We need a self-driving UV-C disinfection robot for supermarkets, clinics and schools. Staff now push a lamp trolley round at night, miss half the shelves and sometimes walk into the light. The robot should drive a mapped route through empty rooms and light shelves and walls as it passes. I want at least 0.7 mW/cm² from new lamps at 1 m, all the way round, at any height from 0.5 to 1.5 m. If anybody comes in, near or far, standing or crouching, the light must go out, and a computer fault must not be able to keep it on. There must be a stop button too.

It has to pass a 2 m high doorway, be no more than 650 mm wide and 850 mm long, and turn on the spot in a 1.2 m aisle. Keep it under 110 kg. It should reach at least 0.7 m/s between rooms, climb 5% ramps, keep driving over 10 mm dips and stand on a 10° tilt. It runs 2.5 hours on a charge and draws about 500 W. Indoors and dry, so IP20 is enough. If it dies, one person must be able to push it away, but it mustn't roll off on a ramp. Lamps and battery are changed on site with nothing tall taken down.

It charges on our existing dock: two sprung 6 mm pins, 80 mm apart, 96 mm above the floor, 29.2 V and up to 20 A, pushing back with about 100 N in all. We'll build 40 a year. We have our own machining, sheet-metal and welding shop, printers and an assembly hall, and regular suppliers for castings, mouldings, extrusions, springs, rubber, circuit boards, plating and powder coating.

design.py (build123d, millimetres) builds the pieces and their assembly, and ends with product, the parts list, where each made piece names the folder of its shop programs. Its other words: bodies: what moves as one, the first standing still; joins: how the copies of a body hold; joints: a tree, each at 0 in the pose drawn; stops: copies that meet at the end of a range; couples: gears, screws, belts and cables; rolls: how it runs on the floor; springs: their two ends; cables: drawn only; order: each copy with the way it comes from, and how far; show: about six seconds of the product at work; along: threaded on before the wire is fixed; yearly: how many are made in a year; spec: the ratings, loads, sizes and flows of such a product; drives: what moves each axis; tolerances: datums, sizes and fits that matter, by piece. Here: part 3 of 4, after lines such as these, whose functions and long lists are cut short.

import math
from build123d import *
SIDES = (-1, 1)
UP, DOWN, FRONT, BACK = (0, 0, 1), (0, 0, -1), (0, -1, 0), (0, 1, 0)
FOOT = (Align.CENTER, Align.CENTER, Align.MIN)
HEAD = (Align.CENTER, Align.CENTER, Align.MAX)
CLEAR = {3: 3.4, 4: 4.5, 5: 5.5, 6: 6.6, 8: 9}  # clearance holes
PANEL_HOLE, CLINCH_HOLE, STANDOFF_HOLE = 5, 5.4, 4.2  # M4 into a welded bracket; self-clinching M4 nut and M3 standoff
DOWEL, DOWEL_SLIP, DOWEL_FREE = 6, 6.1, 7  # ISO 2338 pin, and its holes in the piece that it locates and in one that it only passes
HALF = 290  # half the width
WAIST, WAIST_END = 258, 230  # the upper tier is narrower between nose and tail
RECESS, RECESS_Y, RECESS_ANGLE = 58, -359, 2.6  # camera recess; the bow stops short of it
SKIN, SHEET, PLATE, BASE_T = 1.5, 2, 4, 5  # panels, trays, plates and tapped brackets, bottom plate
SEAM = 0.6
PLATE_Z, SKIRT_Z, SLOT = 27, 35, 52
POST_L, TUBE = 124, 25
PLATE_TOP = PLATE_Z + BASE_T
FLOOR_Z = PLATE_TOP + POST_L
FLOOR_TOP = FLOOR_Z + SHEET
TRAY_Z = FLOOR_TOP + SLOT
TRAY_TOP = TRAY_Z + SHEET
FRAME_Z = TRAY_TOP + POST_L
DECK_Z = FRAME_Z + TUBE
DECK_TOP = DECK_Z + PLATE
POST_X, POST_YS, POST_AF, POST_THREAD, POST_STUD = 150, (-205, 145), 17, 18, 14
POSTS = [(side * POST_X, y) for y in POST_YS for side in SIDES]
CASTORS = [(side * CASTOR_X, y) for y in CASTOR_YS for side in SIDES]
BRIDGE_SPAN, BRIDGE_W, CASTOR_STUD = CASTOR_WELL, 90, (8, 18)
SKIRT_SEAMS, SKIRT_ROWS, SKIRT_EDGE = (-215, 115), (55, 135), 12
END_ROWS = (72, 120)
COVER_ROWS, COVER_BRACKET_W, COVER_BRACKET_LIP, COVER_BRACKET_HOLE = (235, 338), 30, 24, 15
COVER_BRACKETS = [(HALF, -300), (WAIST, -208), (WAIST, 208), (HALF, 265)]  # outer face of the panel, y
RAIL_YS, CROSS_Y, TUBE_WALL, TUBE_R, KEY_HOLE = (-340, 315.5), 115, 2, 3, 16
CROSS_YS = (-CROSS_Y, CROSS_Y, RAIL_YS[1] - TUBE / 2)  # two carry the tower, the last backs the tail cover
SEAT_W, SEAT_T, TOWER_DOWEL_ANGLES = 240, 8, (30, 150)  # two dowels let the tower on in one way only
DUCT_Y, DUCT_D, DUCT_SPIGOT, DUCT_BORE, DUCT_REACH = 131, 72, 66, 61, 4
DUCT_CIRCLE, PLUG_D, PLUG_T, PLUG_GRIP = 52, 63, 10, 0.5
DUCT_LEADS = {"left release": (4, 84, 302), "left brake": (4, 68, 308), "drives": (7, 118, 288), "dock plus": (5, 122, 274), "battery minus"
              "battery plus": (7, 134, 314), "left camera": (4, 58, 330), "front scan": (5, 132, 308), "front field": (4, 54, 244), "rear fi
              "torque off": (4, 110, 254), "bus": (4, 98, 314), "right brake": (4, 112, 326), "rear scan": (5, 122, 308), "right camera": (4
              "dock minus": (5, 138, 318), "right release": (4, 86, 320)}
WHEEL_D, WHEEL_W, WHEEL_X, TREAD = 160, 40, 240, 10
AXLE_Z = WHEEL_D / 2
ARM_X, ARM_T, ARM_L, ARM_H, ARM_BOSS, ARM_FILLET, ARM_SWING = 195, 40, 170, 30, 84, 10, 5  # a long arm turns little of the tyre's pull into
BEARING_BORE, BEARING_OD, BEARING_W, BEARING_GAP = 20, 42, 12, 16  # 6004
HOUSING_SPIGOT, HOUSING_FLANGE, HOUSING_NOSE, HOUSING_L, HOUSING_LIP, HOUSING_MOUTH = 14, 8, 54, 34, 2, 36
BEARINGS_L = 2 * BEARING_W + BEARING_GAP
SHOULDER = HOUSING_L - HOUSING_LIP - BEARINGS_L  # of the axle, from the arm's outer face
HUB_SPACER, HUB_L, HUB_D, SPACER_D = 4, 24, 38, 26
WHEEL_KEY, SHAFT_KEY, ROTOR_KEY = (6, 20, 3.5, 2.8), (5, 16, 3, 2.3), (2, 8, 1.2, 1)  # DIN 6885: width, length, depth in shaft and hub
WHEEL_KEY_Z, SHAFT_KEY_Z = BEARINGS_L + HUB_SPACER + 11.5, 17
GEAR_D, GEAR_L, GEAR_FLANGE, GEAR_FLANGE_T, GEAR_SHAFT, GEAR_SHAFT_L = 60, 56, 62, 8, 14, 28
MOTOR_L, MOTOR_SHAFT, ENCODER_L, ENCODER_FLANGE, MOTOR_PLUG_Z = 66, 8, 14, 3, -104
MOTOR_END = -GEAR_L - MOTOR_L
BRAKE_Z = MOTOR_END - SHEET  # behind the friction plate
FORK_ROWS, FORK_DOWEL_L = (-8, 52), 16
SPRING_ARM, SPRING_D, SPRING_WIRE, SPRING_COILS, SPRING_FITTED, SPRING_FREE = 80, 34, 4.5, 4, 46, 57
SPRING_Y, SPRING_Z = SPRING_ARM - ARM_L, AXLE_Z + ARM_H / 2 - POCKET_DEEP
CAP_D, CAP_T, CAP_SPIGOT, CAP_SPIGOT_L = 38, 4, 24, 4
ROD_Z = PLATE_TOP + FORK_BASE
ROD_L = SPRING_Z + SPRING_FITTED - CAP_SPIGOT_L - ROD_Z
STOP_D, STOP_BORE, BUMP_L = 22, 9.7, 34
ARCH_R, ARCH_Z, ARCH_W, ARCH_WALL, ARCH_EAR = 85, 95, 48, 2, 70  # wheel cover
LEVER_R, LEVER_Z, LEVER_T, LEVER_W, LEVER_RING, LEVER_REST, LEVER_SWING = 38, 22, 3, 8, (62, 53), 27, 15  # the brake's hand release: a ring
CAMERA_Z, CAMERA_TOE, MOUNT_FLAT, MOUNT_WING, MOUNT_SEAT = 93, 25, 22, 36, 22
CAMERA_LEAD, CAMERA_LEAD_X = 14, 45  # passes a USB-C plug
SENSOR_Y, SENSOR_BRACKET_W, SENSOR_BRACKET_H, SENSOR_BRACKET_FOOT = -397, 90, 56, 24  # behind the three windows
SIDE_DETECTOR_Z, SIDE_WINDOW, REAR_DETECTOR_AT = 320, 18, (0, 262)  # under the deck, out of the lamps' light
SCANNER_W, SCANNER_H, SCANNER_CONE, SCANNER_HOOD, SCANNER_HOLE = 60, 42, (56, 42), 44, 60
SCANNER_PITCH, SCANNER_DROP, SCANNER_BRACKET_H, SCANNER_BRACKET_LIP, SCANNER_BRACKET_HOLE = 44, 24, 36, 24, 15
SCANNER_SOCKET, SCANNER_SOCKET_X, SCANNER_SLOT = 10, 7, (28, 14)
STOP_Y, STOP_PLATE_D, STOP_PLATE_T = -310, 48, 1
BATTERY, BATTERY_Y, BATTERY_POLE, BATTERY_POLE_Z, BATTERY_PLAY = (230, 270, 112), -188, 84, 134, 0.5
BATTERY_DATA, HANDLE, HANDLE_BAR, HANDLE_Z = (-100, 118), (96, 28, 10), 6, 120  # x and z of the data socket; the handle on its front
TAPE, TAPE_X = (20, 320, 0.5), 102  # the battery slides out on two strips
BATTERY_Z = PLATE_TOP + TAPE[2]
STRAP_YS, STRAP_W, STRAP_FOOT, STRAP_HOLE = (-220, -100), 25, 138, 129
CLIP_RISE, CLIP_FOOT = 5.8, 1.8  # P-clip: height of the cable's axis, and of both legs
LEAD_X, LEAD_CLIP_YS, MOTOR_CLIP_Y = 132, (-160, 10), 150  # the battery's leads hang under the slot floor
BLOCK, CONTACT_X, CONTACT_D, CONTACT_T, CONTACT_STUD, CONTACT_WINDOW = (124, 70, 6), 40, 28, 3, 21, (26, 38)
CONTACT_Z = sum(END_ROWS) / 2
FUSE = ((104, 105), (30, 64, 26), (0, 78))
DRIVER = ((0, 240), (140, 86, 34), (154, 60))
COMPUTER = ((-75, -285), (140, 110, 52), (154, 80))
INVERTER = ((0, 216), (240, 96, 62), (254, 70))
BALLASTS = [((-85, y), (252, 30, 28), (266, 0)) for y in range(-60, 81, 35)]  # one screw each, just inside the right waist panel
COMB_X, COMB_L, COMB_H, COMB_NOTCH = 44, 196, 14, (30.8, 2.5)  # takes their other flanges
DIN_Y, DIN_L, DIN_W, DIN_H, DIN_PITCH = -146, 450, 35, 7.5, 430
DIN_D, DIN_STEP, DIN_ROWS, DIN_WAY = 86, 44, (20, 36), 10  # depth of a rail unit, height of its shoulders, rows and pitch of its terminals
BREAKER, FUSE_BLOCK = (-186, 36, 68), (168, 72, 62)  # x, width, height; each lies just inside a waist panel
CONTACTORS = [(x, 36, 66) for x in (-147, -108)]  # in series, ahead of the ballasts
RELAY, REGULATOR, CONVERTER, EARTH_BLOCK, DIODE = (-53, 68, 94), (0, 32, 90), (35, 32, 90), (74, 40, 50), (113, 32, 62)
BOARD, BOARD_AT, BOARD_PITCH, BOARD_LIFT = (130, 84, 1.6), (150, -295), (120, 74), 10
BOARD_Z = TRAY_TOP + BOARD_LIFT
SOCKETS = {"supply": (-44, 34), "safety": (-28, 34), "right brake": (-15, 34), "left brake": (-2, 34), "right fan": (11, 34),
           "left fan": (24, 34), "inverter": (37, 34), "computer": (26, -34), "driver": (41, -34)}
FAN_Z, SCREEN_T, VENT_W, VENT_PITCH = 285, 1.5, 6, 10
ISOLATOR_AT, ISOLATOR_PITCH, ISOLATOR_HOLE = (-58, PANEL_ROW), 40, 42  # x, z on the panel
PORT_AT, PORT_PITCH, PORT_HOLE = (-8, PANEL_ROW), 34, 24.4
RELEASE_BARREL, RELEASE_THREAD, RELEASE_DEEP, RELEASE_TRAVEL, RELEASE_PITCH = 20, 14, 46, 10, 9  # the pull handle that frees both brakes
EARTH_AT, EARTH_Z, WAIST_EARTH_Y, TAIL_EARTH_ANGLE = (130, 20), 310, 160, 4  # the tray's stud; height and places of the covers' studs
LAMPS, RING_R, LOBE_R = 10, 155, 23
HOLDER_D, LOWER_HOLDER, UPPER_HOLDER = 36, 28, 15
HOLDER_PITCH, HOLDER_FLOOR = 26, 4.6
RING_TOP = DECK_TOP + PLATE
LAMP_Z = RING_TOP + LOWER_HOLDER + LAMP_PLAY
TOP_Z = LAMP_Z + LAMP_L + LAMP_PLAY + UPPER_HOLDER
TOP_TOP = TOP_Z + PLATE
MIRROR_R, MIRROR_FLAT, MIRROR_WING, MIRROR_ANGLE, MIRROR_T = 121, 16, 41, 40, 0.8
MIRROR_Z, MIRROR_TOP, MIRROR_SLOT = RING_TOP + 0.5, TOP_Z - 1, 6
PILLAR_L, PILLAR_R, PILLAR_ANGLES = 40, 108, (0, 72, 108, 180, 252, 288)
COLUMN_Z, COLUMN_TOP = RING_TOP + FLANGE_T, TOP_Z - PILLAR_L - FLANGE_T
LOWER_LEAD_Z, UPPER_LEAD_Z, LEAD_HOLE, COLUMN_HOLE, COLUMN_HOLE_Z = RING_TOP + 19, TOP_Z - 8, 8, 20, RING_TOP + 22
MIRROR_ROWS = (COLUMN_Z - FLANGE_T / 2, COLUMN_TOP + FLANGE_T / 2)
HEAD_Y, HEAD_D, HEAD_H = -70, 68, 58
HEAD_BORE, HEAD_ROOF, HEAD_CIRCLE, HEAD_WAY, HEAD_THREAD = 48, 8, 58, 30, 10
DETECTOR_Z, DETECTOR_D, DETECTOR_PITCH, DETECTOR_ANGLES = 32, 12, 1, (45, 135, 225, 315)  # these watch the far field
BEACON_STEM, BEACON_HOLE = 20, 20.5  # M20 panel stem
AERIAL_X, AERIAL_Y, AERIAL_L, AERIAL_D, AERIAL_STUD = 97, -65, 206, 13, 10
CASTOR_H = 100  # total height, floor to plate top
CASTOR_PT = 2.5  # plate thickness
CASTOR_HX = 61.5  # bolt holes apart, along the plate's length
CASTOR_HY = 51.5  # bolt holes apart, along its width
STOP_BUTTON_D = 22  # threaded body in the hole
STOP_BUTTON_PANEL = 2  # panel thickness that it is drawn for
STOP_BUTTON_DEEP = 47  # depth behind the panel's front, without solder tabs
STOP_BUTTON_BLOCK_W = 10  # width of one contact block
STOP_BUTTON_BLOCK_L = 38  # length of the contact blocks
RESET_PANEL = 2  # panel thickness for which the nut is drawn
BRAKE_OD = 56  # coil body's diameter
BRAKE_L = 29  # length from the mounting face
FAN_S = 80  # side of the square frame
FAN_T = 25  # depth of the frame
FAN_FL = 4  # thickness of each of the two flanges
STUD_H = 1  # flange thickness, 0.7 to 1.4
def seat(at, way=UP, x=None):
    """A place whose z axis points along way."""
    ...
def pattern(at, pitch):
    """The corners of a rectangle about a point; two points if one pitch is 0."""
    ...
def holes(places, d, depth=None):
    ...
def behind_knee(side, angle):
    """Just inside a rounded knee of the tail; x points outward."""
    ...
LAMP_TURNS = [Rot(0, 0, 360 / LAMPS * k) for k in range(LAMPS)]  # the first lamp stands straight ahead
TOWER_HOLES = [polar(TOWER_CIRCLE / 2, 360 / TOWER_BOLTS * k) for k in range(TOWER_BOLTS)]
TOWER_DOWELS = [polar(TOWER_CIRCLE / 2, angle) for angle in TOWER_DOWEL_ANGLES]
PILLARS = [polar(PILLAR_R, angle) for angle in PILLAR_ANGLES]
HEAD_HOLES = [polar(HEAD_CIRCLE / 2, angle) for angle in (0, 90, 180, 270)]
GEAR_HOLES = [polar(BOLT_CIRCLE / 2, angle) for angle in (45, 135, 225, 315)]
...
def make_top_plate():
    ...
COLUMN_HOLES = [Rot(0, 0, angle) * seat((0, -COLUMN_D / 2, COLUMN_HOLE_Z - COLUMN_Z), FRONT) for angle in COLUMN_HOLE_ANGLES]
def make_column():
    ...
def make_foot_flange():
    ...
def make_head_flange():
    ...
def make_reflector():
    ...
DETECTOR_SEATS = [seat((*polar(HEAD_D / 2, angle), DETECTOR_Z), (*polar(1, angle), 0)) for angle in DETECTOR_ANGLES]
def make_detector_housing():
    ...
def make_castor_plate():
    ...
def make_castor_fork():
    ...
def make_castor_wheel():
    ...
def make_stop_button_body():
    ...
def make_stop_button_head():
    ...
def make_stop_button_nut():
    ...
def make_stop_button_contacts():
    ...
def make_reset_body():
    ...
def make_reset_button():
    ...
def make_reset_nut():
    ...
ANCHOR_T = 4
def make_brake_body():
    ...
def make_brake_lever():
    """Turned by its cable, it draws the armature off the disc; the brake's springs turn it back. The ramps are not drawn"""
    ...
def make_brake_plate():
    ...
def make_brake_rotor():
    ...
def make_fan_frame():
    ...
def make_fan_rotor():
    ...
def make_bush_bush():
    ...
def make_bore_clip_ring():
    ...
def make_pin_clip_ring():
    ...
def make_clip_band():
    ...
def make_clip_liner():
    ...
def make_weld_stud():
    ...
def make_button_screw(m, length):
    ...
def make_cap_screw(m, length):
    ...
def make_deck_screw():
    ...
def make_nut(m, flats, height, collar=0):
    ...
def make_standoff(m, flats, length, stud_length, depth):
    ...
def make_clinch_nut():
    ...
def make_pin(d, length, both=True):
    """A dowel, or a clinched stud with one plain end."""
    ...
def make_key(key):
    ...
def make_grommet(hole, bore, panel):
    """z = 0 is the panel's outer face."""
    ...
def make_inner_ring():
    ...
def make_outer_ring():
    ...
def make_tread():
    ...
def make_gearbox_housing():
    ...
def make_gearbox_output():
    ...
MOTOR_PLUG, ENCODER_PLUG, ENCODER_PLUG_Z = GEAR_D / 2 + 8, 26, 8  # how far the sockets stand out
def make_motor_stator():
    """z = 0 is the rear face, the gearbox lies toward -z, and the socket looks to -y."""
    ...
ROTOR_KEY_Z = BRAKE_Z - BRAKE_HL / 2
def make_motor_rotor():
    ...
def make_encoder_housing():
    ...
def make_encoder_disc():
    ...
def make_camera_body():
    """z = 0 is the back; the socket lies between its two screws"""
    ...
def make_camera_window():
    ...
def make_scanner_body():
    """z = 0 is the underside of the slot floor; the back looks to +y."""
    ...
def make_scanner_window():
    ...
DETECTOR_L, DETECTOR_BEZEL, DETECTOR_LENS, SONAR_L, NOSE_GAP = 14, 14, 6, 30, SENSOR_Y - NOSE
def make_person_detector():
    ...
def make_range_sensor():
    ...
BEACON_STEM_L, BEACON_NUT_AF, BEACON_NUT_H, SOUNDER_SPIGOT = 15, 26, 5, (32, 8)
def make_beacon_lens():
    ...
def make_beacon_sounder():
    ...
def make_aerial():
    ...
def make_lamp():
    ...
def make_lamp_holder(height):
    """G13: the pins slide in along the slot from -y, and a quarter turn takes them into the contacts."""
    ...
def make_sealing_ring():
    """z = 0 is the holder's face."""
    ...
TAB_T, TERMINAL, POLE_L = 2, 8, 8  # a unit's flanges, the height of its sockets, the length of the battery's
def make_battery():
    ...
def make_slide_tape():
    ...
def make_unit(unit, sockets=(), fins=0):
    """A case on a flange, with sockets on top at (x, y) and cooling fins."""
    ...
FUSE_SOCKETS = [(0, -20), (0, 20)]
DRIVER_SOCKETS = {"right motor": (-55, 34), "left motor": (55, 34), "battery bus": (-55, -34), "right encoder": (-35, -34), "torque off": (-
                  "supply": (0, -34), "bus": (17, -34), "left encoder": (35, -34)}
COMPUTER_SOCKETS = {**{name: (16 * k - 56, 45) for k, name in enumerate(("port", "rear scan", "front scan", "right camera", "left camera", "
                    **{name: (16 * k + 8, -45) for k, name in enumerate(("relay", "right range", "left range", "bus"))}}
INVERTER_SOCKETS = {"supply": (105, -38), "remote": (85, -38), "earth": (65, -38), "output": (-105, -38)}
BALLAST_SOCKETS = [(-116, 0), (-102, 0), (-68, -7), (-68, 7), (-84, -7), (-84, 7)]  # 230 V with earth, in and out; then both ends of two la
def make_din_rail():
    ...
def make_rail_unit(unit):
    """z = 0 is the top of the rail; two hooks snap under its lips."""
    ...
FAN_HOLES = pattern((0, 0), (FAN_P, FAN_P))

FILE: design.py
def make_dust_screen():
    with BuildPart() as screen:
        with BuildSketch():
            RectangleRounded(FAN_S, FAN_S, 4)
            with GridLocations(9, 9, 7, 7):
                Rectangle(8, 8, mode=Mode.SUBTRACT)
        extrude(amount=SCREEN_T)
        holes(FAN_HOLES, CLEAR[4])
    return screen.part


# Ring terminals: hole, palm's width and thickness, length, tube, its bore, crimp length
EARTH_LUG, CONTACT_LUG = (4.3, 8, 1.6, 18, 4.2, 2.6, 7), (6.4, 10, 1.7, 23, 5.5, 3.8, 8)


def make_ring_terminal(hole, palm, t, length, tube, bore, barrel):
    """The lead leaves along +x."""
    end = length - palm / 2
    with BuildPart() as lug:
        with BuildSketch():
            Circle(palm / 2)
            with Locations((palm / 4, 0)):
                Rectangle(palm / 2 + 0.2, palm)
            Circle(hole / 2, mode=Mode.SUBTRACT)
        extrude(amount=t)
        with BuildSketch(Plane.YZ.offset(palm / 2)):  # the flat palm opens into the tube
            with Locations((0, t / 2)):
                RectangleRounded(palm, t, 0.2 * t)
        with BuildSketch(Plane.YZ.offset(end - barrel)):
            with Locations((0, tube / 2)):
                RectangleRounded(tube, tube, tube / 2 - 0.02)
        loft()
        with BuildSketch(Plane.YZ.offset(end - barrel)):
            with Locations((0, tube / 2)):
                Circle(tube / 2)
        extrude(amount=barrel)
        with BuildSketch(Plane.YZ.offset(end)):
            with Locations((0, tube / 2)):
                Circle(bore / 2)
        extrude(amount=-barrel, mode=Mode.SUBTRACT)
        with Locations((end - barrel + 1.3, 0, tube)):
            Cylinder(0.8, tube, mode=Mode.SUBTRACT)  # to see that the wire is home
    return lug.part


ISOLATOR_DEEP, ISOLATOR_POLE, ISOLATOR_POLE_R, PORT_DEEP = 44, 14, 5, 30
ISOLATOR_FACE, SPINDLE_D, SPINDLE_L, SPINDLE_COLLAR = SKIN + 1, 10, 12, (18, 4)


def isolator_spindle(play=0):
    """The knob's spindle, with the collar that keeps it in the switch."""
    with BuildPart() as spindle:
        with Locations((0, 0, ISOLATOR_FACE)):
            Cylinder(SPINDLE_D / 2 + play, SPINDLE_L, align=HEAD)
        with Locations((0, 0, ISOLATOR_FACE - SPINDLE_L)):
            Cylinder(SPINDLE_COLLAR[0] / 2 + play, SPINDLE_COLLAR[1] + 2 * play)
    return spindle.part


def make_isolator_body():
    socket = isolator_spindle(0.1)
    with BuildPart() as body:
        with BuildSketch(Plane.XY.offset(-SKIN)):
            RectangleRounded(52, 52, 5)
        extrude(amount=-ISOLATOR_DEEP + 10)
        with Locations(*[(side * ISOLATOR_POLE, 0, -SKIN) for side in SIDES]):
            Cylinder(ISOLATOR_POLE_R, ISOLATOR_DEEP, align=HEAD)
        Cylinder(ISOLATOR_HOLE / 2 - 0.5, 2 * ISOLATOR_FACE)
        add(socket, mode=Mode.SUBTRACT)
        holes([(x, y, -SKIN) for x, y in ISOLATOR_HOLES], 4, 10)
    return body.part


def make_isolator_knob():
    spindle = isolator_spindle()
    with BuildPart() as knob:
        add(spindle)
        with Locations((0, 0, ISOLATOR_FACE)):
            Cylinder(20, 5, align=FOOT)
            Box(10, 36, 18, align=FOOT)
        fillet(knob.edges().group_by(Axis.Z)[-1], 2)
    return knob.part


def make_service_port():
    with BuildPart() as port:
        with BuildSketch(Plane.XY.offset(-SKIN)):
            RectangleRounded(28, PORT_PITCH + 10, 4)
        extrude(amount=-6)
        with Locations((0, 0, 1)):
            Cylinder(12, PORT_DEEP + 1, align=HEAD)
        with Locations((0, 3.5, 1)):
            Box(12, 9, 24, mode=Mode.SUBTRACT)  # RJ45
        with Locations((0, -6, 1)):
            Box(12.5, 5, 20, mode=Mode.SUBTRACT)  # USB A
        holes([(x, y, -SKIN) for x, y in PORT_HOLES], 3, 6)
    return port.part


RELEASE_FACE, RELEASE_STEM, RELEASE_COLLAR, RELEASE_SEAT = 3, 8, (12, 3), 30


def release_stem(play=0, travel=0):
    """The handle's stem, with the collar that ends its travel both ways."""
    with BuildPart() as stem:
        with Locations((0, 0, -RELEASE_SEAT)):
            Cylinder(RELEASE_STEM / 2 + play, RELEASE_SEAT + RELEASE_FACE, align=FOOT)
            Cylinder(RELEASE_COLLAR[0] / 2 + play, RELEASE_COLLAR[1] + travel, align=FOOT)
    return stem.part


def make_release_body():
    room = release_stem(0.1, RELEASE_TRAVEL)
    with BuildPart() as body:
        Cylinder(RELEASE_BARREL / 2 + 3, RELEASE_FACE, align=FOOT)
        chamfer(body.edges().sort_by(Axis.Z)[-1], 1)
        Cylinder(RELEASE_BARREL / 2, RELEASE_THREAD, align=HEAD)
        Cylinder(RELEASE_BARREL / 2 - 1, RELEASE_DEEP, align=HEAD)
        add(room, mode=Mode.SUBTRACT)
        holes([(side * RELEASE_PITCH / 2, 0, -RELEASE_DEEP) for side in SIDES], 2, RELEASE_DEEP - RELEASE_SEAT + 1)
    return body.part


def make_release_handle():
    stem = release_stem()
    with BuildPart() as handle:
        add(stem)
        with BuildSketch(Plane.YZ):  # an upright T, for two fingers
            with Locations((0, RELEASE_FACE)):
                Rectangle(RELEASE_STEM, 15, align=(Align.CENTER, Align.MIN))
            with Locations((0, RELEASE_FACE + 15)):
                SlotOverall(44, 7)
        extrude(amount=RELEASE_STEM / 2, both=True)
    return handle.part


# ======== Where the copies stand

def level(points, z, way=UP):
    return [seat((x, y, z), way) for x, y in points]


def each(places, *offsets):
    return [place * step for place in places for step in offsets]


def lift(z):
    return Pos(0, 0, z)


def facing(side):
    """Turns what is drawn for the left side to that side."""
    return Rot(0, 0, 90 - 90 * side)


FLIP = Rot(0, 180, 0)
GEARBOXES = [seat((side * (ARM_X - ARM_T / 2), 0, AXLE_Z), (side, 0, 0), (0, side, 0)) for side in SIDES]  # z points outward
HOUSINGS = each(GEARBOXES, lift(ARM_T))
AXLES = each(HOUSINGS, lift(SHOULDER))
HUBS = each(AXLES, lift(BEARINGS_L + HUB_SPACER))
MOTORS = [seat((side * (ARM_X - ARM_T / 2 + MOTOR_END), 0, AXLE_Z), (-side, 0, 0), (0, 0, -side)) for side in SIDES]  # the leads look back
BRAKES = each(MOTORS, lift(SHEET))
ENCODERS = each(BRAKES, lift(BRAKE_L))
LEVERS = [brake * Location((0, 0, LEVER_Z), side * LEVER_REST) for brake, side in zip(BRAKES, SIDES)]  # each hangs under its lug
ARMS = [seat((side * ARM_X, 0, AXLE_Z), (1, 0, 0), BACK) for side in SIDES]
PIVOTS = each(ARMS, Pos(-ARM_L, 0))
RODS = [Pos(side * ARM_X, SPRING_Y) for side in SIDES]
CASTOR_AT = [Location((x, y, CASTOR_H), -90) for x, y in CASTORS]
CASTOR_HOLES = each(CASTOR_AT, *[Pos(*p) for p in pattern((0, 0), (CASTOR_HX, CASTOR_HY))])
CLIPS = each([lift(PLATE_TOP)], *MOTOR_CLIPS) + each([lift(FLOOR_Z)], *LEAD_CLIPS)
MOUNT_AT = Pos(0, RECESS_Y, CAMERA_Z)
CAMERAS = [MOUNT_AT * wing * lift(SHEET) for wing in WINGS]
SENSOR_AT = Pos(0, SENSOR_Y, TRAY_TOP)
RANGE_SENSORS = each([SENSOR_AT], *NOSE_SENSORS[::2])
# The top plate hides what is near from the head's detectors; these four see it: ahead, right, left and behind
LOW_DETECTORS = [SENSOR_AT * NOSE_SENSORS[1], *each(DETECTOR_STAYS, seat((0, 0, SIDE_DETECTOR_Z), (1, 0, 0))), REAR_DETECTOR]
SCANNER_UNDER = each(SCANNER_AT, lift(FLOOR_Z))
CONTACTS = [on_tail((side * CONTACT_X, CONTACT_Z)) for side in SIDES]
GRILLES = [seat((side * WAIST, 0, FAN_Z), (side, 0, 0), (0, side, 0)) for side in SIDES]
FANS = [GRILLES[0] * lift(-SKIN - SCREEN_T - FAN_T), GRILLES[1] * lift(-SKIN - SCREEN_T) * FLIP]  # in at the right, out at the left
STOP_AT = Pos(0, STOP_Y, DECK_TOP + STOP_PLATE_T)
LOWER_HOLDERS = each(LAMP_TURNS, Pos(0, -RING_R, RING_TOP))
UPPER_HOLDERS = each(LAMP_TURNS, Pos(0, -RING_R, TOP_Z) * FLIP)
HEAD_AT = Pos(0, HEAD_Y, TOP_TOP)
AERIALS = pattern((0, AERIAL_Y), (2 * AERIAL_X, 0))
CONTACT_LUGS = each(CONTACTS, FLIP * Location((0, 0, 1.6 + 5.2), 90))  # between two nuts, so that no plastic lies in the joint
# Earth studs by what they are welded to; x points along the lead
COVER_EARTHS = {"Nose cover-1": seat((HALF - SKIN, -345, EARTH_Z), (-1, 0, 0), DOWN), "Tail cover-1": behind_knee(1, TAIL_EARTH_ANGLE) * seat((SEAM, 0, EARTH_Z), (-1, 0, 0), DOWN),
                **{f"Waist panel-{k}": seat((side * (WAIST - SKIN), WAIST_EARTH_Y, EARTH_Z), (-side, 0, 0), DOWN) for k, side in enumerate(SIDES, 1)},
                "Upper tray-1": Location((*EARTH_AT, TRAY_TOP), -90)}
TOWER_EARTHS = {"Deck-1": seat((222, 40, DECK_Z), DOWN, FRONT), "Head flange-1": Location((*polar(100, 36), TOP_Z - PILLAR_L), 216),
                "Top plate-1": Location((*polar(70, 144), TOP_Z), 144) * FLIP}
EARTHS = {**COVER_EARTHS, **TOWER_EARTHS}
EARTH_LUGS = each(EARTHS.values(), lift(STUD_H + 3.2))  # on a stud, between two nuts


def on_rail(unit):
    return Pos(unit[0], DIN_Y, TRAY_TOP + DIN_H)


def on_sides(x, ys, rows):
    return [seat((side * x, y, z), (side, 0, 0)) for side in SIDES for y in ys for z in rows]


def spread(places, points, z=0):
    return each(places, *[Pos(x, y, z) for x, y in points])


# Screws and nuts by what they hold; z points to the head
FASTENERS = {
    "Castor nut": each(CASTOR_HOLES, lift(-CASTOR_PT) * FLIP),
    "Post screw": level(POSTS, PLATE_Z, DOWN) + level(POSTS, FRAME_Z + TUBE_WALL),
    "Pivot bracket screw": level(FORK_SCREWS, PLATE_Z, DOWN),
    "Housing screw": spread(HOUSINGS, GEAR_HOLES, HOUSING_FLANGE),
    "Gearbox screw": spread(each(GEARBOXES, FLIP), GEAR_HOLES, GEAR_FLANGE_T),
    "Brake screw": spread(ENCODERS, BRAKE_HOLES, ENCODER_FLANGE),
    "Wheel screw": each(HUBS, lift(HUB_L + BASE_T)),
    "Spring nut": each(RODS, lift(SPRING_Z + SPRING_FITTED + CAP_T)),
    "Chassis screw": level(STRAP_SCREWS + LOWER_UNIT_SCREWS, PLATE_TOP + SHEET),
    "Battery stop screw": level(CHOCK_SCREWS, PLATE_TOP + SHEET),
    "End bracket screw": level(END_SCREWS, PLATE_TOP + PLATE),
    "Motor clip screw": level(MOTOR_CLIP_SCREWS, PLATE_TOP + CLIP_FOOT),
    "Lead clip screw": level(LEAD_CLIP_SCREWS, FLOOR_TOP),
    "Lead clip nut": level(LEAD_CLIP_SCREWS, FLOOR_Z - CLIP_FOOT, DOWN),
    "Floor nut": level(ARCH_SCREWS, FLOOR_Z, DOWN),
    "Scanner nut": level(SCANNER_SCREWS, FLOOR_Z - SKIN - SHEET, DOWN),
    "Tray nut": level(TRAY_SCREWS, TRAY_Z, DOWN),
    "Floor screw": level(FLOOR_SCREWS, FLOOR_TOP),
    "Wheel cover screw": level(ARCH_SCREWS, FLOOR_TOP + ARCH_WALL),
    "Scanner bracket screw": level(SCANNER_SCREWS, FLOOR_TOP),
    "Scanner screw": each(SCANNER_UNDER, *[seat((side * SCANNER_PITCH / 2, SCANNER_W / 2 + SHEET, -SCANNER_DROP), BACK) for side in SIDES]),
    "Camera screw": spread(each(CAMERAS, FLIP), CAMERA_HOLES, SHEET),
    "Mount screw": [seat((0, RECESS_Y - SHEET, z), FRONT) for z in END_ROWS],

    "Skirt screw": on_sides(HALF, [SKIRT_SEAMS[0] - SKIRT_EDGE, SKIRT_SEAMS[1] + SKIRT_EDGE], SKIRT_ROWS)
                   + on_sides(HALF - SKIN + SHEET, [SKIRT_SEAMS[0] + SKIRT_EDGE, SKIRT_SEAMS[1] - SKIRT_EDGE], SKIRT_ROWS),
    "Contact block screw": [on_tail((0, z)) * lift(BLOCK[2]) for z in END_ROWS],
    "Contact nut": each(CONTACTS, FLIP * lift(1.6)) + each(CONTACT_LUGS, Location((0, 0, CONTACT_LUG[2]), 30)),
    "Earth back nut": each(EARTHS.values(), Location((0, 0, STUD_H), 30)),
    "Earth nut": each(EARTH_LUGS, Location((0, 0, EARTH_LUG[2]), 30)),
    "Tray screw": level(UPPER_UNIT_SCREWS, TRAY_TOP + TAB_T) + level(DIN_SCREWS, TRAY_TOP + 1),
    "Board screw": level(BOARD_SCREWS, BOARD_Z + BOARD[2]),
    "Cover screw": on_sides(HALF, [COVER_BRACKETS[0][1], COVER_BRACKETS[3][1]], COVER_ROWS) + on_sides(WAIST, [y for _, y in COVER_BRACKETS[1:3]], COVER_ROWS),
    "Fan screw": spread(GRILLES, FAN_HOLES),
    "Fan nut": spread(each(GRILLES, FLIP), FAN_HOLES, SKIN + SCREEN_T + FAN_FL),
    "Isolator screw": spread([ISOLATOR_ON], ISOLATOR_HOLES),
    "Port screw": spread([PORT_ON], PORT_HOLES),
    "Release nut": [RELEASE_ON * FLIP * lift(SKIN)],
    "Detector nut": [REAR_DETECTOR * FLIP * lift(SKIN)],
    "Deck screw": level(DECK_SCREWS, DECK_TOP - 0.1),
    "Tower screw": level(TOWER_HOLES, COLUMN_Z),
    "Reflector screw": each(LAMP_TURNS, *[seat((0, -MIRROR_R - MIRROR_T, z), FRONT) for z in MIRROR_ROWS]),
    "Holder screw": spread(LOWER_HOLDERS + UPPER_HOLDERS, pattern((0, 0), (HOLDER_PITCH, 0)), HOLDER_FLOOR),
    "Top plate screw": level(PILLARS, TOP_TOP),
    "Head screw": spread([HEAD_AT * FLIP], HEAD_HOLES, PLATE),
    "Aerial nut": level(AERIALS, TOP_Z, DOWN),
}


def put(piece, *places):
    return [place * piece for place in places]


if __name__ == "__main__":
    m3x6, m4x6, m4x8, m4x12, m6x14, m8x20 = (make_button_screw(*size) for size in ((3, 6), (4, 6), (4, 8), (4, 12), (6, 14), (8, 20)))
    m5x16, m4_lock_nut, m8_lock_nut, clinch_nut = make_cap_screw(5, 16), make_nut(4, 7, 3.2, 1.8), make_nut(8, 13, 6.8, 2.4), make_clinch_nut()
    assembly = Compound(children=[
        lift(PLATE_Z) * make_bottom_plate(),  # Bottom plate-1
        *put(make_castor_bridge(), *[Pos(x, y, PLATE_TOP) for x, y in CASTORS]),  # Castor bridge
        *put(make_pin(*CASTOR_STUD, both=False), *each(CASTOR_HOLES, lift(PLATE) * FLIP)),  # Castor stud
        *put(make_skirt_bracket(), *[Pos(side * (HALF - SKIN), y, PLATE_TOP) * facing(side) for y in SKIRT_SEAMS for side in SIDES]),  # Skirt bracket
        *put(make_end_bracket(), Pos(0, END_YS[0], PLATE_TOP), Location((0, END_YS[1], PLATE_TOP), 180)),  # End bracket
        *put(make_skirt_stay(), *each(SKIRT_STAYS, lift(PLATE_TOP))),  # Skirt stay
        *put(make_post(), *level(POSTS, PLATE_TOP), *level(POSTS, TRAY_TOP)),  # Post
        *put(make_slot_post(), *level(POSTS, FLOOR_TOP)),  # Slot post
        *put(make_castor_plate(), *CASTOR_AT),  # Castor plate
        *put(make_castor_fork(), *CASTOR_AT),  # Castor fork
        *put(make_castor_wheel(), *CASTOR_AT),  # Castor wheel

        *put(make_pivot_bracket(), *[Pos(side * ARM_X, -ARM_L, PLATE_TOP) for side in SIDES]),  # Pivot bracket
        *put(make_pin(DOWEL, FORK_DOWEL_L), *level(FORK_PINS, ROD_Z, DOWN)),  # Bracket dowel
        *put(make_pivot_pin(), *PIVOTS),  # Pivot pin
        *put(make_pin_clip_ring(), *each(PIVOTS, lift(PIN_GROOVE_Z + 0.05), FLIP * lift(PIN_GROOVE_Z + 0.05))),  # Pin circlip
        *put(make_wheel_arm(), *ARMS),  # Wheel arm
        *put(make_bush_bush(), *each(PIVOTS, lift(ARM_T / 2), FLIP * lift(ARM_T / 2))),  # Arm bush
        *put(make_spring_rod(), *each(RODS, lift(ROD_Z))),  # Spring rod
        *put(make_droop_stop(), *each(RODS, lift(ROD_Z))),  # Droop stop
        *put(make_bump_stop(), *each(RODS, lift(ROD_Z + ROD_L - BUMP_L))),  # Bump stop
        *put(make_spring(), *each(RODS, lift(SPRING_Z))),  # Spring
        *put(make_spring_cap(), *each(RODS, lift(SPRING_Z + SPRING_FITTED))),  # Spring cap
        *put(make_axle_housing(), *HOUSINGS),  # Axle housing
        *put(make_axle(), *AXLES),  # Axle
        *put(make_inner_ring(), *each(AXLES, lift(0), lift(BEARING_W + BEARING_GAP))),  # Bearing inner ring
        *put(make_outer_ring(), *each(AXLES, lift(0), lift(BEARING_W + BEARING_GAP))),  # Bearing outer ring
        *put(make_bearing_spacer(), *each(AXLES, lift(BEARING_W))),  # Bearing spacer
        *put(make_hub_spacer(), *each(AXLES, lift(BEARINGS_L))),  # Hub spacer
        *put(make_bore_clip_ring(), *each(HOUSINGS, lift(CLIP_GROOVE_Z + 0.05))),  # Bearing circlip
        *put(make_key(WHEEL_KEY), *each(AXLES, key_seat(WHEEL_KEY, BEARING_BORE, WHEEL_KEY_Z))),  # Wheel key
        *put(make_drive_wheel(), *HUBS),  # Drive wheel
        *put(make_tread(), *each(GEARBOXES, lift(WHEEL_X - ARM_X + ARM_T / 2))),  # Tyre
        *put(make_wheel_washer(), *each(HUBS, lift(HUB_L))),  # Wheel washer
        *put(make_gearbox_housing(), *GEARBOXES),  # Gearbox housing
        *put(make_gearbox_output(), *GEARBOXES),  # Gearbox output
        *put(make_key(SHAFT_KEY), *each(GEARBOXES, key_seat(SHAFT_KEY, GEAR_SHAFT, SHAFT_KEY_Z))),  # Gearbox key
        *put(make_motor_stator(), *MOTORS),  # Motor stator
        *put(make_motor_rotor(), *GEARBOXES),  # Motor rotor
        *put(make_key(ROTOR_KEY), *each(GEARBOXES, key_seat(ROTOR_KEY, MOTOR_SHAFT, ROTOR_KEY_Z))),  # Brake key
        *put(make_friction_plate(), *MOTORS),  # Friction plate
        *put(make_brake_body(), *BRAKES),  # Brake body
        *put(make_brake_plate(), *BRAKES),  # Brake armature
        *put(make_brake_lever(), *LEVERS),  # Brake lever
        *put(make_brake_rotor(), *each(GEARBOXES, lift(BRAKE_Z) * FLIP * Rot(0, 0, 90))),  # Brake disc
        *put(make_encoder_housing(), *ENCODERS),  # Encoder
        *put(make_encoder_disc(), *ENCODERS),  # Encoder disc

        *put(make_slide_tape(), *[Pos(side * TAPE_X, BATTERY_Y + BATTERY[1] / 2, PLATE_TOP) for side in SIDES]),  # Slide tape
        Pos(0, BATTERY_Y, BATTERY_Z) * make_battery(),  # Battery-1
        *put(make_battery_stop(), *each(CHOCKS, lift(PLATE_TOP))),  # Battery stop
        *put(make_battery_strap(), *[Pos(0, y, PLATE_TOP) for y in STRAP_YS]),  # Battery strap
        *put(make_clip_band(), *CLIPS),  # Cable clip
        *put(make_clip_liner(), *CLIPS),  # Clip liner
        Pos(*FUSE[0], PLATE_TOP) * make_unit(FUSE, FUSE_SOCKETS),  # Main fuse-1
        Pos(*DRIVER[0], PLATE_TOP) * make_unit(DRIVER, DRIVER_SOCKETS.values(), 17),  # Motor driver-1
        lift(FLOOR_Z) * make_slot_floor(),  # Slot floor-1
        *put(make_wheel_cover(), *[Pos(side * WHEEL_X, 0, FLOOR_TOP) for side in SIDES]),  # Wheel cover
        *put(make_scanner_bracket(), *each(SCANNER_UNDER, Pos(0, SCANNER_W / 2, -SKIN) * FLIP)),  # Scanner bracket
        *put(make_scanner_cover(), *each(SCANNER_WAYS, lift(FLOOR_Z - SKIN))),  # Scanner cover
        *put(make_scanner_body(), *SCANNER_UNDER),  # Scanner body
        *put(make_scanner_window(), *SCANNER_UNDER),  # Scanner window
        Pos(0, DUCT_Y, FLOOR_TOP) * make_harness_duct(),  # Harness duct-1
        Pos(0, DUCT_Y, FLOOR_TOP + (SLOT - PLUG_T) / 2) * make_duct_plug(),  # Duct plug-1
        lift(SKIRT_Z) * make_nose_skirt(),  # Nose skirt-1
        lift(SKIRT_Z) * make_tail_skirt(),  # Tail skirt-1
        *put(make_side_skirt(), *[seat((side * (HALF - SKIN), sum(SKIRT_SEAMS) / 2, SKIRT_Z), (side, 0, 0), (0, side, 0)) for side in SIDES]),  # Side skirt
        *put(make_grommet(CAMERA_LEAD, 10, SKIN), *[MOUNT_AT * seat((side * CAMERA_LEAD_X, 0, 0), FRONT) for side in SIDES]),  # Camera grommet
        MOUNT_AT * make_camera_mount(),  # Camera mount-1
        *put(make_camera_body(), *CAMERAS),  # Depth camera
        *put(make_camera_window(), *CAMERAS),  # Camera window
        on_tail((0, CONTACT_Z)) * make_contact_block(),  # Contact block-1
        *put(make_charging_contact(), *each(CONTACTS, lift(BLOCK[2]))),  # Charging contact
        *put(sleeve(12, 6.4, 1.6), *each(CONTACTS, FLIP)),  # Contact washer
        *put(make_ring_terminal(*CONTACT_LUG), *CONTACT_LUGS),  # Contact lug

        lift(TRAY_Z) * make_upper_tray(),  # Upper tray-1
        *put(make_cover_bracket(), *[Pos(side * (x - SKIN), y, TRAY_TOP) * facing(side) for x, y in COVER_BRACKETS for side in SIDES]),  # Cover bracket
        *put(make_cover_stay(), *each(COVER_STAYS, lift(TRAY_TOP))),  # Cover stay
        *put(make_detector_stay(), *each(DETECTOR_STAYS, lift(TRAY_TOP))),  # Detector stay
        SENSOR_AT * make_sensor_bracket(),  # Sensor bracket-1
        *put(make_range_sensor(), *RANGE_SENSORS),  # Range sensor
        seat((COMB_X, 0, TRAY_TOP), (1, 0, 0), BACK) * make_ballast_comb(),  # Ballast comb-1
        lift(TRAY_TOP) * make_switch_panel(),  # Switch panel-1
        Pos(*COMPUTER[0], TRAY_TOP) * make_unit(COMPUTER, COMPUTER_SOCKETS.values(), 17),  # Computer-1
        Pos(*INVERTER[0], TRAY_TOP) * make_unit(INVERTER, INVERTER_SOCKETS.values(), 29),  # Inverter-1
        *put(make_unit(BALLASTS[0], BALLAST_SOCKETS), *[Pos(*unit[0], TRAY_TOP) for unit in BALLASTS]),  # Ballast
        Pos(0, DIN_Y, TRAY_TOP) * make_din_rail(),  # DIN rail-1
        on_rail(CONVERTER) * make_rail_unit(CONVERTER),  # Converter-1
        on_rail(REGULATOR) * make_rail_unit(REGULATOR),  # Regulator-1
        on_rail(DIODE) * make_rail_unit(DIODE),  # Charging diode-1
        on_rail(RELAY) * make_rail_unit(RELAY),  # Safety relay-1
        on_rail(FUSE_BLOCK) * make_rail_unit(FUSE_BLOCK),  # Fuse block-1
        *put(make_rail_unit(CONTACTORS[0]), *map(on_rail, CONTACTORS)),  # Contactor
        on_rail(BREAKER) * make_rail_unit(BREAKER),  # Leakage breaker-1
        on_rail(EARTH_BLOCK) * make_rail_unit(EARTH_BLOCK),  # Earth block-1
        *put(sleeve(STANDOFF_HOLE, 3, SHEET + BOARD_LIFT), *level(BOARD_SCREWS, TRAY_Z)),  # Board standoff
        Pos(*BOARD_AT, BOARD_Z) * make_control_board(),  # Control board-1
        *put(make_weld_stud(), *COVER_EARTHS.values()),  # Cover earth stud
        *put(make_weld_stud(), *TOWER_EARTHS.values()),  # Tower earth stud
        *put(make_ring_terminal(*EARTH_LUG), *EARTH_LUGS),  # Earth terminal
        lift(TRAY_Z) * make_nose_cover(),  # Nose cover-1
        lift(TRAY_Z) * make_tail_cover(),  # Tail cover-1
        *put(make_waist_panel(), *[lift(TRAY_Z) * facing(side) for side in SIDES]),  # Waist panel
        *put(make_dust_screen(), *each(GRILLES, lift(-SKIN - SCREEN_T))),  # Dust screen
        *put(make_fan_frame(), *FANS),  # Fan frame
        *put(make_fan_rotor(), *FANS),  # Fan rotor
        ISOLATOR_ON * make_isolator_body(),  # Isolator-1
        ISOLATOR_ON * make_isolator_knob(),  # Isolator knob-1
        PORT_ON * make_service_port(),  # Service port-1
        RESET_ON * make_reset_body(),  # Reset switch-1
        RESET_ON * make_reset_button(),  # Reset button-1
        RESET_ON * lift(RESET_PANEL - SKIN) * make_reset_nut(),  # Reset nut-1
        RELEASE_ON * make_release_body(),  # Release body-1
        RELEASE_ON * make_release_handle(),  # Release handle-1
        *put(make_frame_rail(), *[Pos(side * POST_X, 0, FRAME_Z + TUBE / 2) for side in SIDES]),  # Frame rail
        *put(make_frame_cross_tube(), *[Location((0, y, FRAME_Z + TUBE / 2), 90) for y in CROSS_YS]),  # Frame cross tube
        lift(DECK_Z - SEAT_T) * make_tower_seat(),  # Tower seat-1
        *put(make_pin(DOWEL, COLUMN_Z - DECK_Z + SEAT_T), *level(TOWER_DOWELS, DECK_Z - SEAT_T)),  # Tower dowel
        lift(DECK_Z) * make_deck(),  # Deck-1
        STOP_AT * lift(-STOP_PLATE_T) * sleeve(STOP_PLATE_D, STOP_BUTTON_D + 0.3, STOP_PLATE_T),  # Emergency stop plate-1
        STOP_AT * make_stop_button_body(),  # Emergency stop body-1
        STOP_AT * make_stop_button_head(),  # Emergency stop button-1
        STOP_AT * lift(STOP_BUTTON_PANEL - STOP_PLATE_T - PLATE) * make_stop_button_nut(),  # Emergency stop nut-1
        STOP_AT * make_stop_button_contacts(),  # Emergency stop contacts-1

        lift(DECK_TOP) * make_holder_ring(),  # Holder ring-1
        lift(COLUMN_Z) * make_column(),  # Column-1
        lift(RING_TOP) * make_foot_flange(),  # Foot flange-1
        lift(COLUMN_TOP) * make_head_flange(),  # Head flange-1
        *put(make_reflector(), *each(LAMP_TURNS, Pos(0, -MIRROR_R, MIRROR_Z))),  # Reflector
        *put(make_grommet(LEAD_HOLE, 5, MIRROR_T), *each(LAMP_TURNS, *[seat((0, -MIRROR_R - MIRROR_T, z), FRONT) for z in (LOWER_LEAD_Z, UPPER_LEAD_Z)])),  # Reflector grommet
        *put(make_grommet(COLUMN_HOLE, 15, 4), *each([lift(COLUMN_Z)], *COLUMN_HOLES)),  # Column grommet
        *put(make_standoff(6, 10, PILLAR_L, 10, 12), *level(PILLARS, TOP_Z - PILLAR_L)),  # Top standoff
        lift(TOP_Z) * make_top_plate(),  # Top plate-1
        *put(make_lamp_holder(LOWER_HOLDER), *LOWER_HOLDERS),  # Lower lamp holder
        *put(make_lamp_holder(UPPER_HOLDER), *UPPER_HOLDERS),  # Upper lamp holder
        *put(make_sealing_ring(), *each(LOWER_HOLDERS, lift(LOWER_HOLDER)), *each(UPPER_HOLDERS, lift(UPPER_HOLDER))),  # Sealing ring
        *put(make_lamp(), *each(LAMP_TURNS, Pos(0, -RING_R, LAMP_Z))),  # UV lamp
        HEAD_AT * make_detector_housing(),  # Detector housing-1
        *put(make_person_detector(), *each([HEAD_AT], *DETECTOR_SEATS), *LOW_DETECTORS),  # Person detector
        HEAD_AT * lift(HEAD_H) * make_beacon_lens(),  # Beacon lens-1
        HEAD_AT * lift(HEAD_H) * make_beacon_sounder(),  # Beacon sounder-1
        HEAD_AT * lift(HEAD_H - HEAD_ROOF - BEACON_NUT_H) * make_nut(BEACON_STEM, BEACON_NUT_AF, BEACON_NUT_H),  # Beacon nut-1
        *put(make_aerial(), *level(AERIALS, TOP_TOP)),  # Aerial

        *put(m8_lock_nut, *FASTENERS["Castor nut"]),  # Castor nut
        *put(make_button_screw(8, 16), *FASTENERS["Post screw"]),  # Post screw, thread lock
        *put(m6x14, *FASTENERS["Pivot bracket screw"]),  # Pivot bracket screw, thread lock
        *put(m5x16, *FASTENERS["Housing screw"]),  # Housing screw, thread lock
        *put(m5x16, *FASTENERS["Gearbox screw"]),  # Gearbox screw, thread lock
        *put(make_cap_screw(3, 40), *FASTENERS["Brake screw"]),  # Brake screw, thread lock
        *put(m8x20, *FASTENERS["Wheel screw"]),  # Wheel screw, thread lock
        *put(m8_lock_nut, *FASTENERS["Spring nut"]),  # Spring nut
        *put(m4x6, *FASTENERS["Chassis screw"]),  # Chassis screw, thread lock
        *put(m4x6, *FASTENERS["Battery stop screw"]),  # Battery stop screw, thread lock
        *put(m4x8, *FASTENERS["End bracket screw"]),  # End bracket screw, thread lock
        *put(make_button_screw(5, 8), *FASTENERS["Motor clip screw"]),  # Motor clip screw, thread lock
        *put(make_button_screw(5, 12), *FASTENERS["Lead clip screw"]),  # Lead clip screw
        *put(make_nut(5, 8, 4.7, 1.5), *FASTENERS["Lead clip nut"]),  # Lead clip nut
        *put(clinch_nut, *FASTENERS["Floor nut"]),  # Floor nut
        *put(clinch_nut, *FASTENERS["Scanner nut"]),  # Scanner nut
        *put(clinch_nut, *FASTENERS["Tray nut"]),  # Tray nut
        *put(m4x6, *FASTENERS["Floor screw"]),  # Floor screw, thread lock
        *put(m4x6, *FASTENERS["Wheel cover screw"]),  # Wheel cover screw, thread lock
        *put(m4x8, *FASTENERS["Scanner bracket screw"]),  # Scanner bracket screw, thread lock
        *put(m3x6, *FASTENERS["Scanner screw"]),  # Scanner screw, thread lock
        *put(make_button_screw(3, 5), *FASTENERS["Camera screw"]),  # Camera screw, thread lock
        *put(m4x8, *FASTENERS["Mount screw"]),  # Mount screw, thread lock
        *put(m4x6, *FASTENERS["Skirt screw"]),  # Skirt screw, thread lock
        *put(m4x12, *FASTENERS["Contact block screw"]),  # Contact block screw, thread lock
        *put(make_nut(6, 10, 5.2), *FASTENERS["Contact nut"]),  # Contact nut
        *put(make_nut(4, 7, 3.2), *FASTENERS["Earth back nut"]),  # Earth back nut
        *put(m4_lock_nut, *FASTENERS["Earth nut"]),  # Earth nut
        *put(m4x6, *FASTENERS["Tray screw"]),  # Tray screw, thread lock
        *put(m3x6, *FASTENERS["Board screw"]),  # Board screw, thread lock
        *put(m4x6, *FASTENERS["Cover screw"]),  # Cover screw, thread lock
        *put(make_button_screw(4, 14), *FASTENERS["Fan screw"]),  # Fan screw
        *put(m4_lock_nut, *FASTENERS["Fan nut"]),  # Fan nut
        *put(make_button_screw(4, 10), *FASTENERS["Isolator screw"]),  # Isolator screw
        *put(m3x6, *FASTENERS["Port screw"]),  # Port screw, thread lock
        *put(make_nut(RELEASE_BARREL, BEACON_NUT_AF, BEACON_NUT_H), *FASTENERS["Release nut"]),  # Release nut
        *put(make_nut(DETECTOR_D, 18, 6), *FASTENERS["Detector nut"]),  # Detector nut
        *put(make_deck_screw(), *FASTENERS["Deck screw"]),  # Deck screw, thread lock
        *put(make_cap_screw(8, 25), *FASTENERS["Tower screw"]),  # Tower screw, thread lock
        *put(m3x6, *FASTENERS["Reflector screw"]),  # Reflector screw, thread lock
        *put(make_cap_screw(3, 8), *FASTENERS["Holder screw"]),  # Holder screw, thread lock
        *put(m6x14, *FASTENERS["Top plate screw"]),  # Top plate screw, thread lock
        *put(m4x12, *FASTENERS["Head screw"]),  # Head screw, thread lock
        *put(make_nut(10, 16, 5), *FASTENERS["Aerial nut"]),  # Aerial nut
    ])


# ======== Harness

def cable(d, colour, *corners, start="frame", bend=3.25):
    """Straight runs between the corners, with bends of so many diameters; start is the body that carries the first end and its bend."""
    points = [Vector(p) for p in corners]
    ways = [(b - a).normalized() for a, b in zip(points, points[1:])]
    through = [(points[0], ways[0])]
    for corner, a, b in zip(points[1:], ways, ways[1:]):
        reach = bend * d * math.tan(math.radians(a.get_angle(b)) / 2)
        through += [(corner - a * reach, a), (corner + b * reach, b)]
    through.append((points[-1], ways[-1]))
    return {"d": d, "finish": colour + " plastic", "through": [[start if k < 3 else "frame", list(p), list(way)] for k, (p, way) in enumerate(through)]}


def ducted(name, colour, below, above, **more):
    """From the lower tier to the upper; a corner without a height lies level with the cable's turn at the duct."""
    (d, low, high), (x, y) = DUCT_LEADS[name], polar(DUCT_CIRCLE / 2, duct_angle(name))
    return cable(d, colour, *[(*p, low)[:3] for p in (*below, (x, DUCT_Y + y))], *[(*p, high)[:3] for p in ((x, DUCT_Y + y), *above)], **more)


def socket(unit, at, base=TRAY_TOP):
    return unit[0][0] + at[0], unit[0][1] + at[1], base + unit[1][2] + TERMINAL


def board_socket(name):
    return BOARD_AT[0] + SOCKETS[name][0], BOARD_AT[1] + SOCKETS[name][1], BOARD_Z + BOARD[2] + 7


def terminal(unit, way, face, row=1):
    """On a rail unit: way counts from its middle, face is -1 in front and 1 behind."""
    return unit[0] + way * DIN_WAY, DIN_Y + face * DIN_D / 2, TRAY_TOP + DIN_H + DIN_ROWS[row]


def at_z(point, z):
    return point[0], point[1], z


def at_y(point, y):
    return point[0], y, point[2]


def down_to(point, z=None):
    return at_z(point, z) if z else point[:2], point


def up_from(point, z=None):
    return down_to(point, z)[::-1]


def into(end, reach, z=None):
    """The last run into a terminal on the rail; with z, it comes down from that height."""
    before = at_y(end, end[1] + math.copysign(reach, end[1] - DIN_Y))
    return (*down_to(before, z), end) if z else (before, end)


def jumper(d, colour, a, b, reach):
    """A loop between two terminals on one face of the rail."""
    return cable(d, colour, *into(a, reach)[::-1], *into(b, reach))


def point_on(place, *at):
    return tuple((place * Pos(*at)).position)


def leaving(place, deep, run, x=0, y=0):
    """From the back of a unit that stands in a panel."""
    return [point_on(place, x, y, -deep - step) for step in (0, run)]


def ray(r, angle, z):
    """In the tower; the angle counts from straight ahead."""
    return *polar(r, angle - 90), z


LOW, HIGH, TOP_LANE = 246, 300, 331  # levels at which cables cross the upper tier: over the ballasts, over the units, under the frame
TRAY_LANE, LOOP_TOP = 224, 290  # a cover's lead hangs down to the tray and rises again, so that the cover can be laid aside
NAMES = {-1: "right", 1: "left"}
fuse_in, fuse_out = (socket(FUSE, at, PLATE_TOP) for at in FUSE_SOCKETS)
driver = {name: socket(DRIVER, at, PLATE_TOP) for name, at in DRIVER_SOCKETS.items()}
computer = {name: socket(COMPUTER, at) for name, at in COMPUTER_SOCKETS.items()}
inverter = {name: socket(INVERTER, at) for name, at in INVERTER_SOCKETS.items()}
ballast = [[socket(unit, at) for at in BALLAST_SOCKETS] for unit in BALLASTS]
switch_out, switch_in = (leaving(ISOLATOR_ON, SKIN + ISOLATOR_DEEP, 24, side * ISOLATOR_POLE) for side in SIDES)
charge_in = [point_on(ISOLATOR_ON, ISOLATOR_POLE + ISOLATOR_POLE_R + step, 0, ISOLATOR_POLE_R - SKIN - ISOLATOR_DEEP) for step in (0, 33)]  # a second lug on the isolator's battery pole
LEAD_Z, BATTERY_FACE = FLOOR_Z - CLIP_RISE, BATTERY_Y - BATTERY[1] / 2 - POLE_L

def battery_lead(side):
    """From its plug on the battery's front, round the corner and back through the clips."""
    pole = (side * BATTERY_POLE, BATTERY_FACE, BATTERY_POLE_Z)
    return [pole, at_y(pole, -356), (side * LEAD_X, -356, 142), (side * LEAD_X, -290, LEAD_Z), (side * LEAD_X, 40, LEAD_Z)]


def from_lug(place, lug, run=20):
    return [point_on(place, lug[3] - lug[1] / 2 + step, 0, lug[4] / 2) for step in (0, run)]


def earth_lead(name, reach, *run):
    """From the stud on that piece to the block on the rail."""
    return cable(3, "green", *from_lug(EARTH_LUGS[list(EARTHS).index(name)], EARTH_LUG, reach), *run)


def cover_earth(name, loop, *run):
    return earth_lead(name, EARTH_Z - TRAY_LANE - 14, (*loop, TRAY_LANE), (*loop, LOOP_TOP), *run)


def tower_earth(name, reach, way, z):
    top = from_lug(EARTH_LUGS[list(EARTHS).index(name)], EARTH_LUG, reach)[1]
    return earth_lead(name, reach, at_z(top, z), *into(terminal(EARTH_BLOCK, way, 1), 12, z))


POWER = [
    cable(7, "red", *battery_lead(1), *down_to(fuse_in, LEAD_Z)),
    ducted("battery plus", "red", up_from(fuse_out), switch_in[::-1]),
    cable(7, "red", *switch_out, (20, 205, 324), (198, 200, 324), *into(terminal(FUSE_BLOCK, 3, 1), 150)),
    ducted("battery minus", "black", [*battery_lead(-1), (-LEAD_X, 120, 136)], into(terminal(FUSE_BLOCK, -2, 1), 130)),
    ducted("drives", "dark grey", up_from(driver["supply"]), into(terminal(FUSE_BLOCK, 0, 1), 170)),
    cable(8, "dark grey", *up_from(inverter["supply"], 310), (135, 90, 310), *into(terminal(FUSE_BLOCK, 1.5, 1), 90)),
    *[ducted(name, colour, from_lug(place, CONTACT_LUG, 26), into(terminal(DIODE, side, 1), 110))
      for side, name, colour, place in zip(SIDES, ("dock minus", "dock plus"), ("black", "red"), CONTACT_LUGS)],
    cable(7, "red", *charge_in, (-110, 190, 296), (95, 190, 296), *into(terminal(DIODE, 0, 1), 50)),
    jumper(5, "black", terminal(DIODE, 0, 1, 0), terminal(FUSE_BLOCK, 0, 1, 0), 21),
    jumper(4, "dark grey", terminal(FUSE_BLOCK, 1, -1, 0), terminal(CONVERTER, 0, -1, 0), 32),
    jumper(4, "dark grey", terminal(FUSE_BLOCK, 2, -1, 0), terminal(REGULATOR, 1, -1, 0), 38),
    cable(4, "dark grey", *up_from(computer["supply"], 290), *into(terminal(CONVERTER, -1, -1), 14, 290)),
    jumper(4, "dark grey", terminal(REGULATOR, 0, -1, 0), terminal(RELAY, 2.5, -1, 0), 14),
    cable(4, "grey", *up_from(board_socket("supply"), 283), *into(terminal(REGULATOR, 1, -1), 14, 283)),

    cable(5, "orange", *up_from(inverter["output"], 310), (-200, 170, 310), *into(terminal(BREAKER, -1, 1), 17, 310)),
    jumper(5, "orange", terminal(BREAKER, 0, 1, 0), terminal(CONTACTORS[0], 0, 1, 0), 17),
    jumper(5, "orange", terminal(CONTACTORS[0], 0, 1), terminal(CONTACTORS[1], 0, 1), 17),
    cable(5, "orange", *up_from(ballast[0][0], 290), (-184, -86, 290), *into(terminal(CONTACTORS[1], 1, 1), 17, 290)),
    *[cable(5, "orange", *up_from(ballast[k][1 - k % 2], 268), *down_to(ballast[k + 1][1 - k % 2], 268)) for k in range(len(BALLASTS) - 1)],

    cable(3, "green", *up_from(inverter["earth"], 294), *into(terminal(EARTH_BLOCK, 0.5, 1), 12, 294)),
    cable(3, "green", *up_from(ballast[-1][1], 259), (-170, 97, 259), (60, 97, 259), *into(terminal(EARTH_BLOCK, -1.5, 1, 0), 60)),
    earth_lead("Upper tray-1", 24, *into(terminal(EARTH_BLOCK, 1.5, 1, 0), 24)),
    earth_lead("Deck-1", 24, (195, -10, 330), *into(terminal(EARTH_BLOCK, 1.5, 1), 12, 330)),
    cover_earth("Nose cover-1", (245, -345), (170, -225, LOOP_TOP), *into(terminal(EARTH_BLOCK, 1.5, -1), 14, LOOP_TOP)),
    cover_earth("Tail cover-1", (215, 275), (215, 60, 228), (80, 10, 228), *into(terminal(EARTH_BLOCK, -0.5, 1, 0), 70)),
    cover_earth("Waist panel-1", (-220, 150), (-180, 98, 286), (50, 98, 286), *into(terminal(EARTH_BLOCK, 0.5, 1, 0), 110)),
    cover_earth("Waist panel-2", (220, 150), (215, -226, LOOP_TOP + 5), (140, -228, LOOP_TOP + 5), *into(terminal(EARTH_BLOCK, 0.5, -1), 20, LOOP_TOP + 5)),
    tower_earth("Head flange-1", 66, -0.5, 318), tower_earth("Top plate-1", 34, -1.5, 324),
]

MOTOR_LOOP = (62, 116, 126)  # a motor's cable rises, runs back and comes down to its clip: y, y, z. That is 90 more than the bump stop draws out


def drive_cables(k, side):
    name, arm, (near, far, top) = NAMES[side], NAMES[side] + " arm", MOTOR_LOOP
    motor, clipped = point_on(MOTORS[k], 0, -MOTOR_PLUG, MOTOR_END - MOTOR_PLUG_Z), PLATE_TOP + CLIP_RISE
    coil = point_on(BRAKES[k], 0, -BRAKE_OD / 2, BRAKE_L / 2)
    anchor = point_on(BRAKES[k], -side * ANCHOR_T / 2, -LEVER_R, LEVER_Z)
    encoder = point_on(ENCODERS[k], 0, -ENCODER_PLUG, ENCODER_PLUG_Z)
    loop = [(motor[0], y, z) for y, z in ((near, AXLE_Z), (near, top), (far, top), (far, clipped), (MOTOR_CLIP_Y + 33, clipped), (MOTOR_CLIP_Y + 33, 112))]
    nipple, stem = point_on(LEVERS[k], -side * LEVER_W / 2, -LEVER_R, 0), leaving(RELEASE_ON, RELEASE_SEAT, RELEASE_DEEP - RELEASE_SEAT, -side * RELEASE_PITCH / 2)
    sheath = ducted(name + " release", "black", [*up_from(anchor, 132), (side * 40, 118)], [at_y(stem[1], stem[1][1] - 30), stem[1]], start=arm, bend=7)
    return [cable(7, "black", motor, *loop, *down_to(driver[name + " motor"], 112), start=arm),
            cable(4, "grey", encoder, at_y(encoder, 60), (side * 42, 105, 40), (side * 42, 180, 40), (side * 42, 180, 88), *down_to(driver[name + " encoder"], 88), start=arm),
            ducted(name + " brake", "blue", [coil, at_y(coil, 60), (side * 46, 85, 62)], [(85 + 5 * side, 60), (105 + 5 * side, -100), *down_to(board_socket(name + " brake"))], start=arm),
            sheath, {"d": 1.2, "finish": "stainless steel", "through": [[name + " brake lever", list(nipple), list(UP)], *sheath["through"], ["brake release", list(stem[0]), list(BACK)]]}]


def to_computer(name):
    return (computer[name][0] - 30, 60), *down_to(computer[name])


def to_relay(way):
    """Low over the ballasts, to the lower row on the relay's back."""
    end = terminal(RELAY, way, 1, 0)
    return (end[0], 90, LOW), (end[0], -72, LOW), *into(end, 14)


def scanner_cables(k, name, way, run):
    """Ethernet to the computer; supply and both safe outputs to the relay."""
    data, field = ([point_on(SCANNER_UNDER[k], side * SCANNER_SOCKET_X, y, -SCANNER_DROP) for y in (SCANNER_W / 2 - 2, run + 4 * side)] for side in SIDES)
    along = [[(points[1][0], 110, points[1][2])] if points[1][1] < 0 else [] for points in (data, field)]
    return [ducted(name + " scan", "green", data + along[0], to_computer(name + " scan")), ducted(name + " field", "yellow", field + along[1], to_relay(way))]


def camera_cable(k, side):
    name, lane, (plug, behind) = NAMES[side] + " camera", side * (BATTERY[0] / 2 + 6), leaving(CAMERAS[k], -2, 37)
    return ducted(name, "black", [plug, behind, (lane, behind[1], 112), (lane, -260, 140), (lane, 140, 140)], to_computer(name))


def fan_cable(side):
    x, end = side * (WAIST - SKIN - SCREEN_T - FAN_T / 2), board_socket(NAMES[side] + " fan")
    loop = [(x, y, z) for y, z in ((0, FAN_Z - FAN_S / 2), (0, TRAY_LANE), (-56, TRAY_LANE), (-56, 320), (-86, 320), (-86, TRAY_LANE), (-220, TRAY_LANE))]
    return cable(4, "grey", *loop, (end[0] + 45 * side, -220, TRAY_LANE), (end[0], -235, TRAY_LANE), (end[0], -235, 252), *down_to(end, 252))


stop_contacts = point_on(STOP_AT, -STOP_BUTTON_BLOCK_W / 2, STOP_BUTTON_BLOCK_L / 2, 8 - STOP_BUTTON_DEEP)
battery_data = (BATTERY_DATA[0], BATTERY_FACE, BATTERY_DATA[1])
ahead, right, left, behind = (leaving(place, DETECTOR_L, 13.5) for place in LOW_DETECTORS)
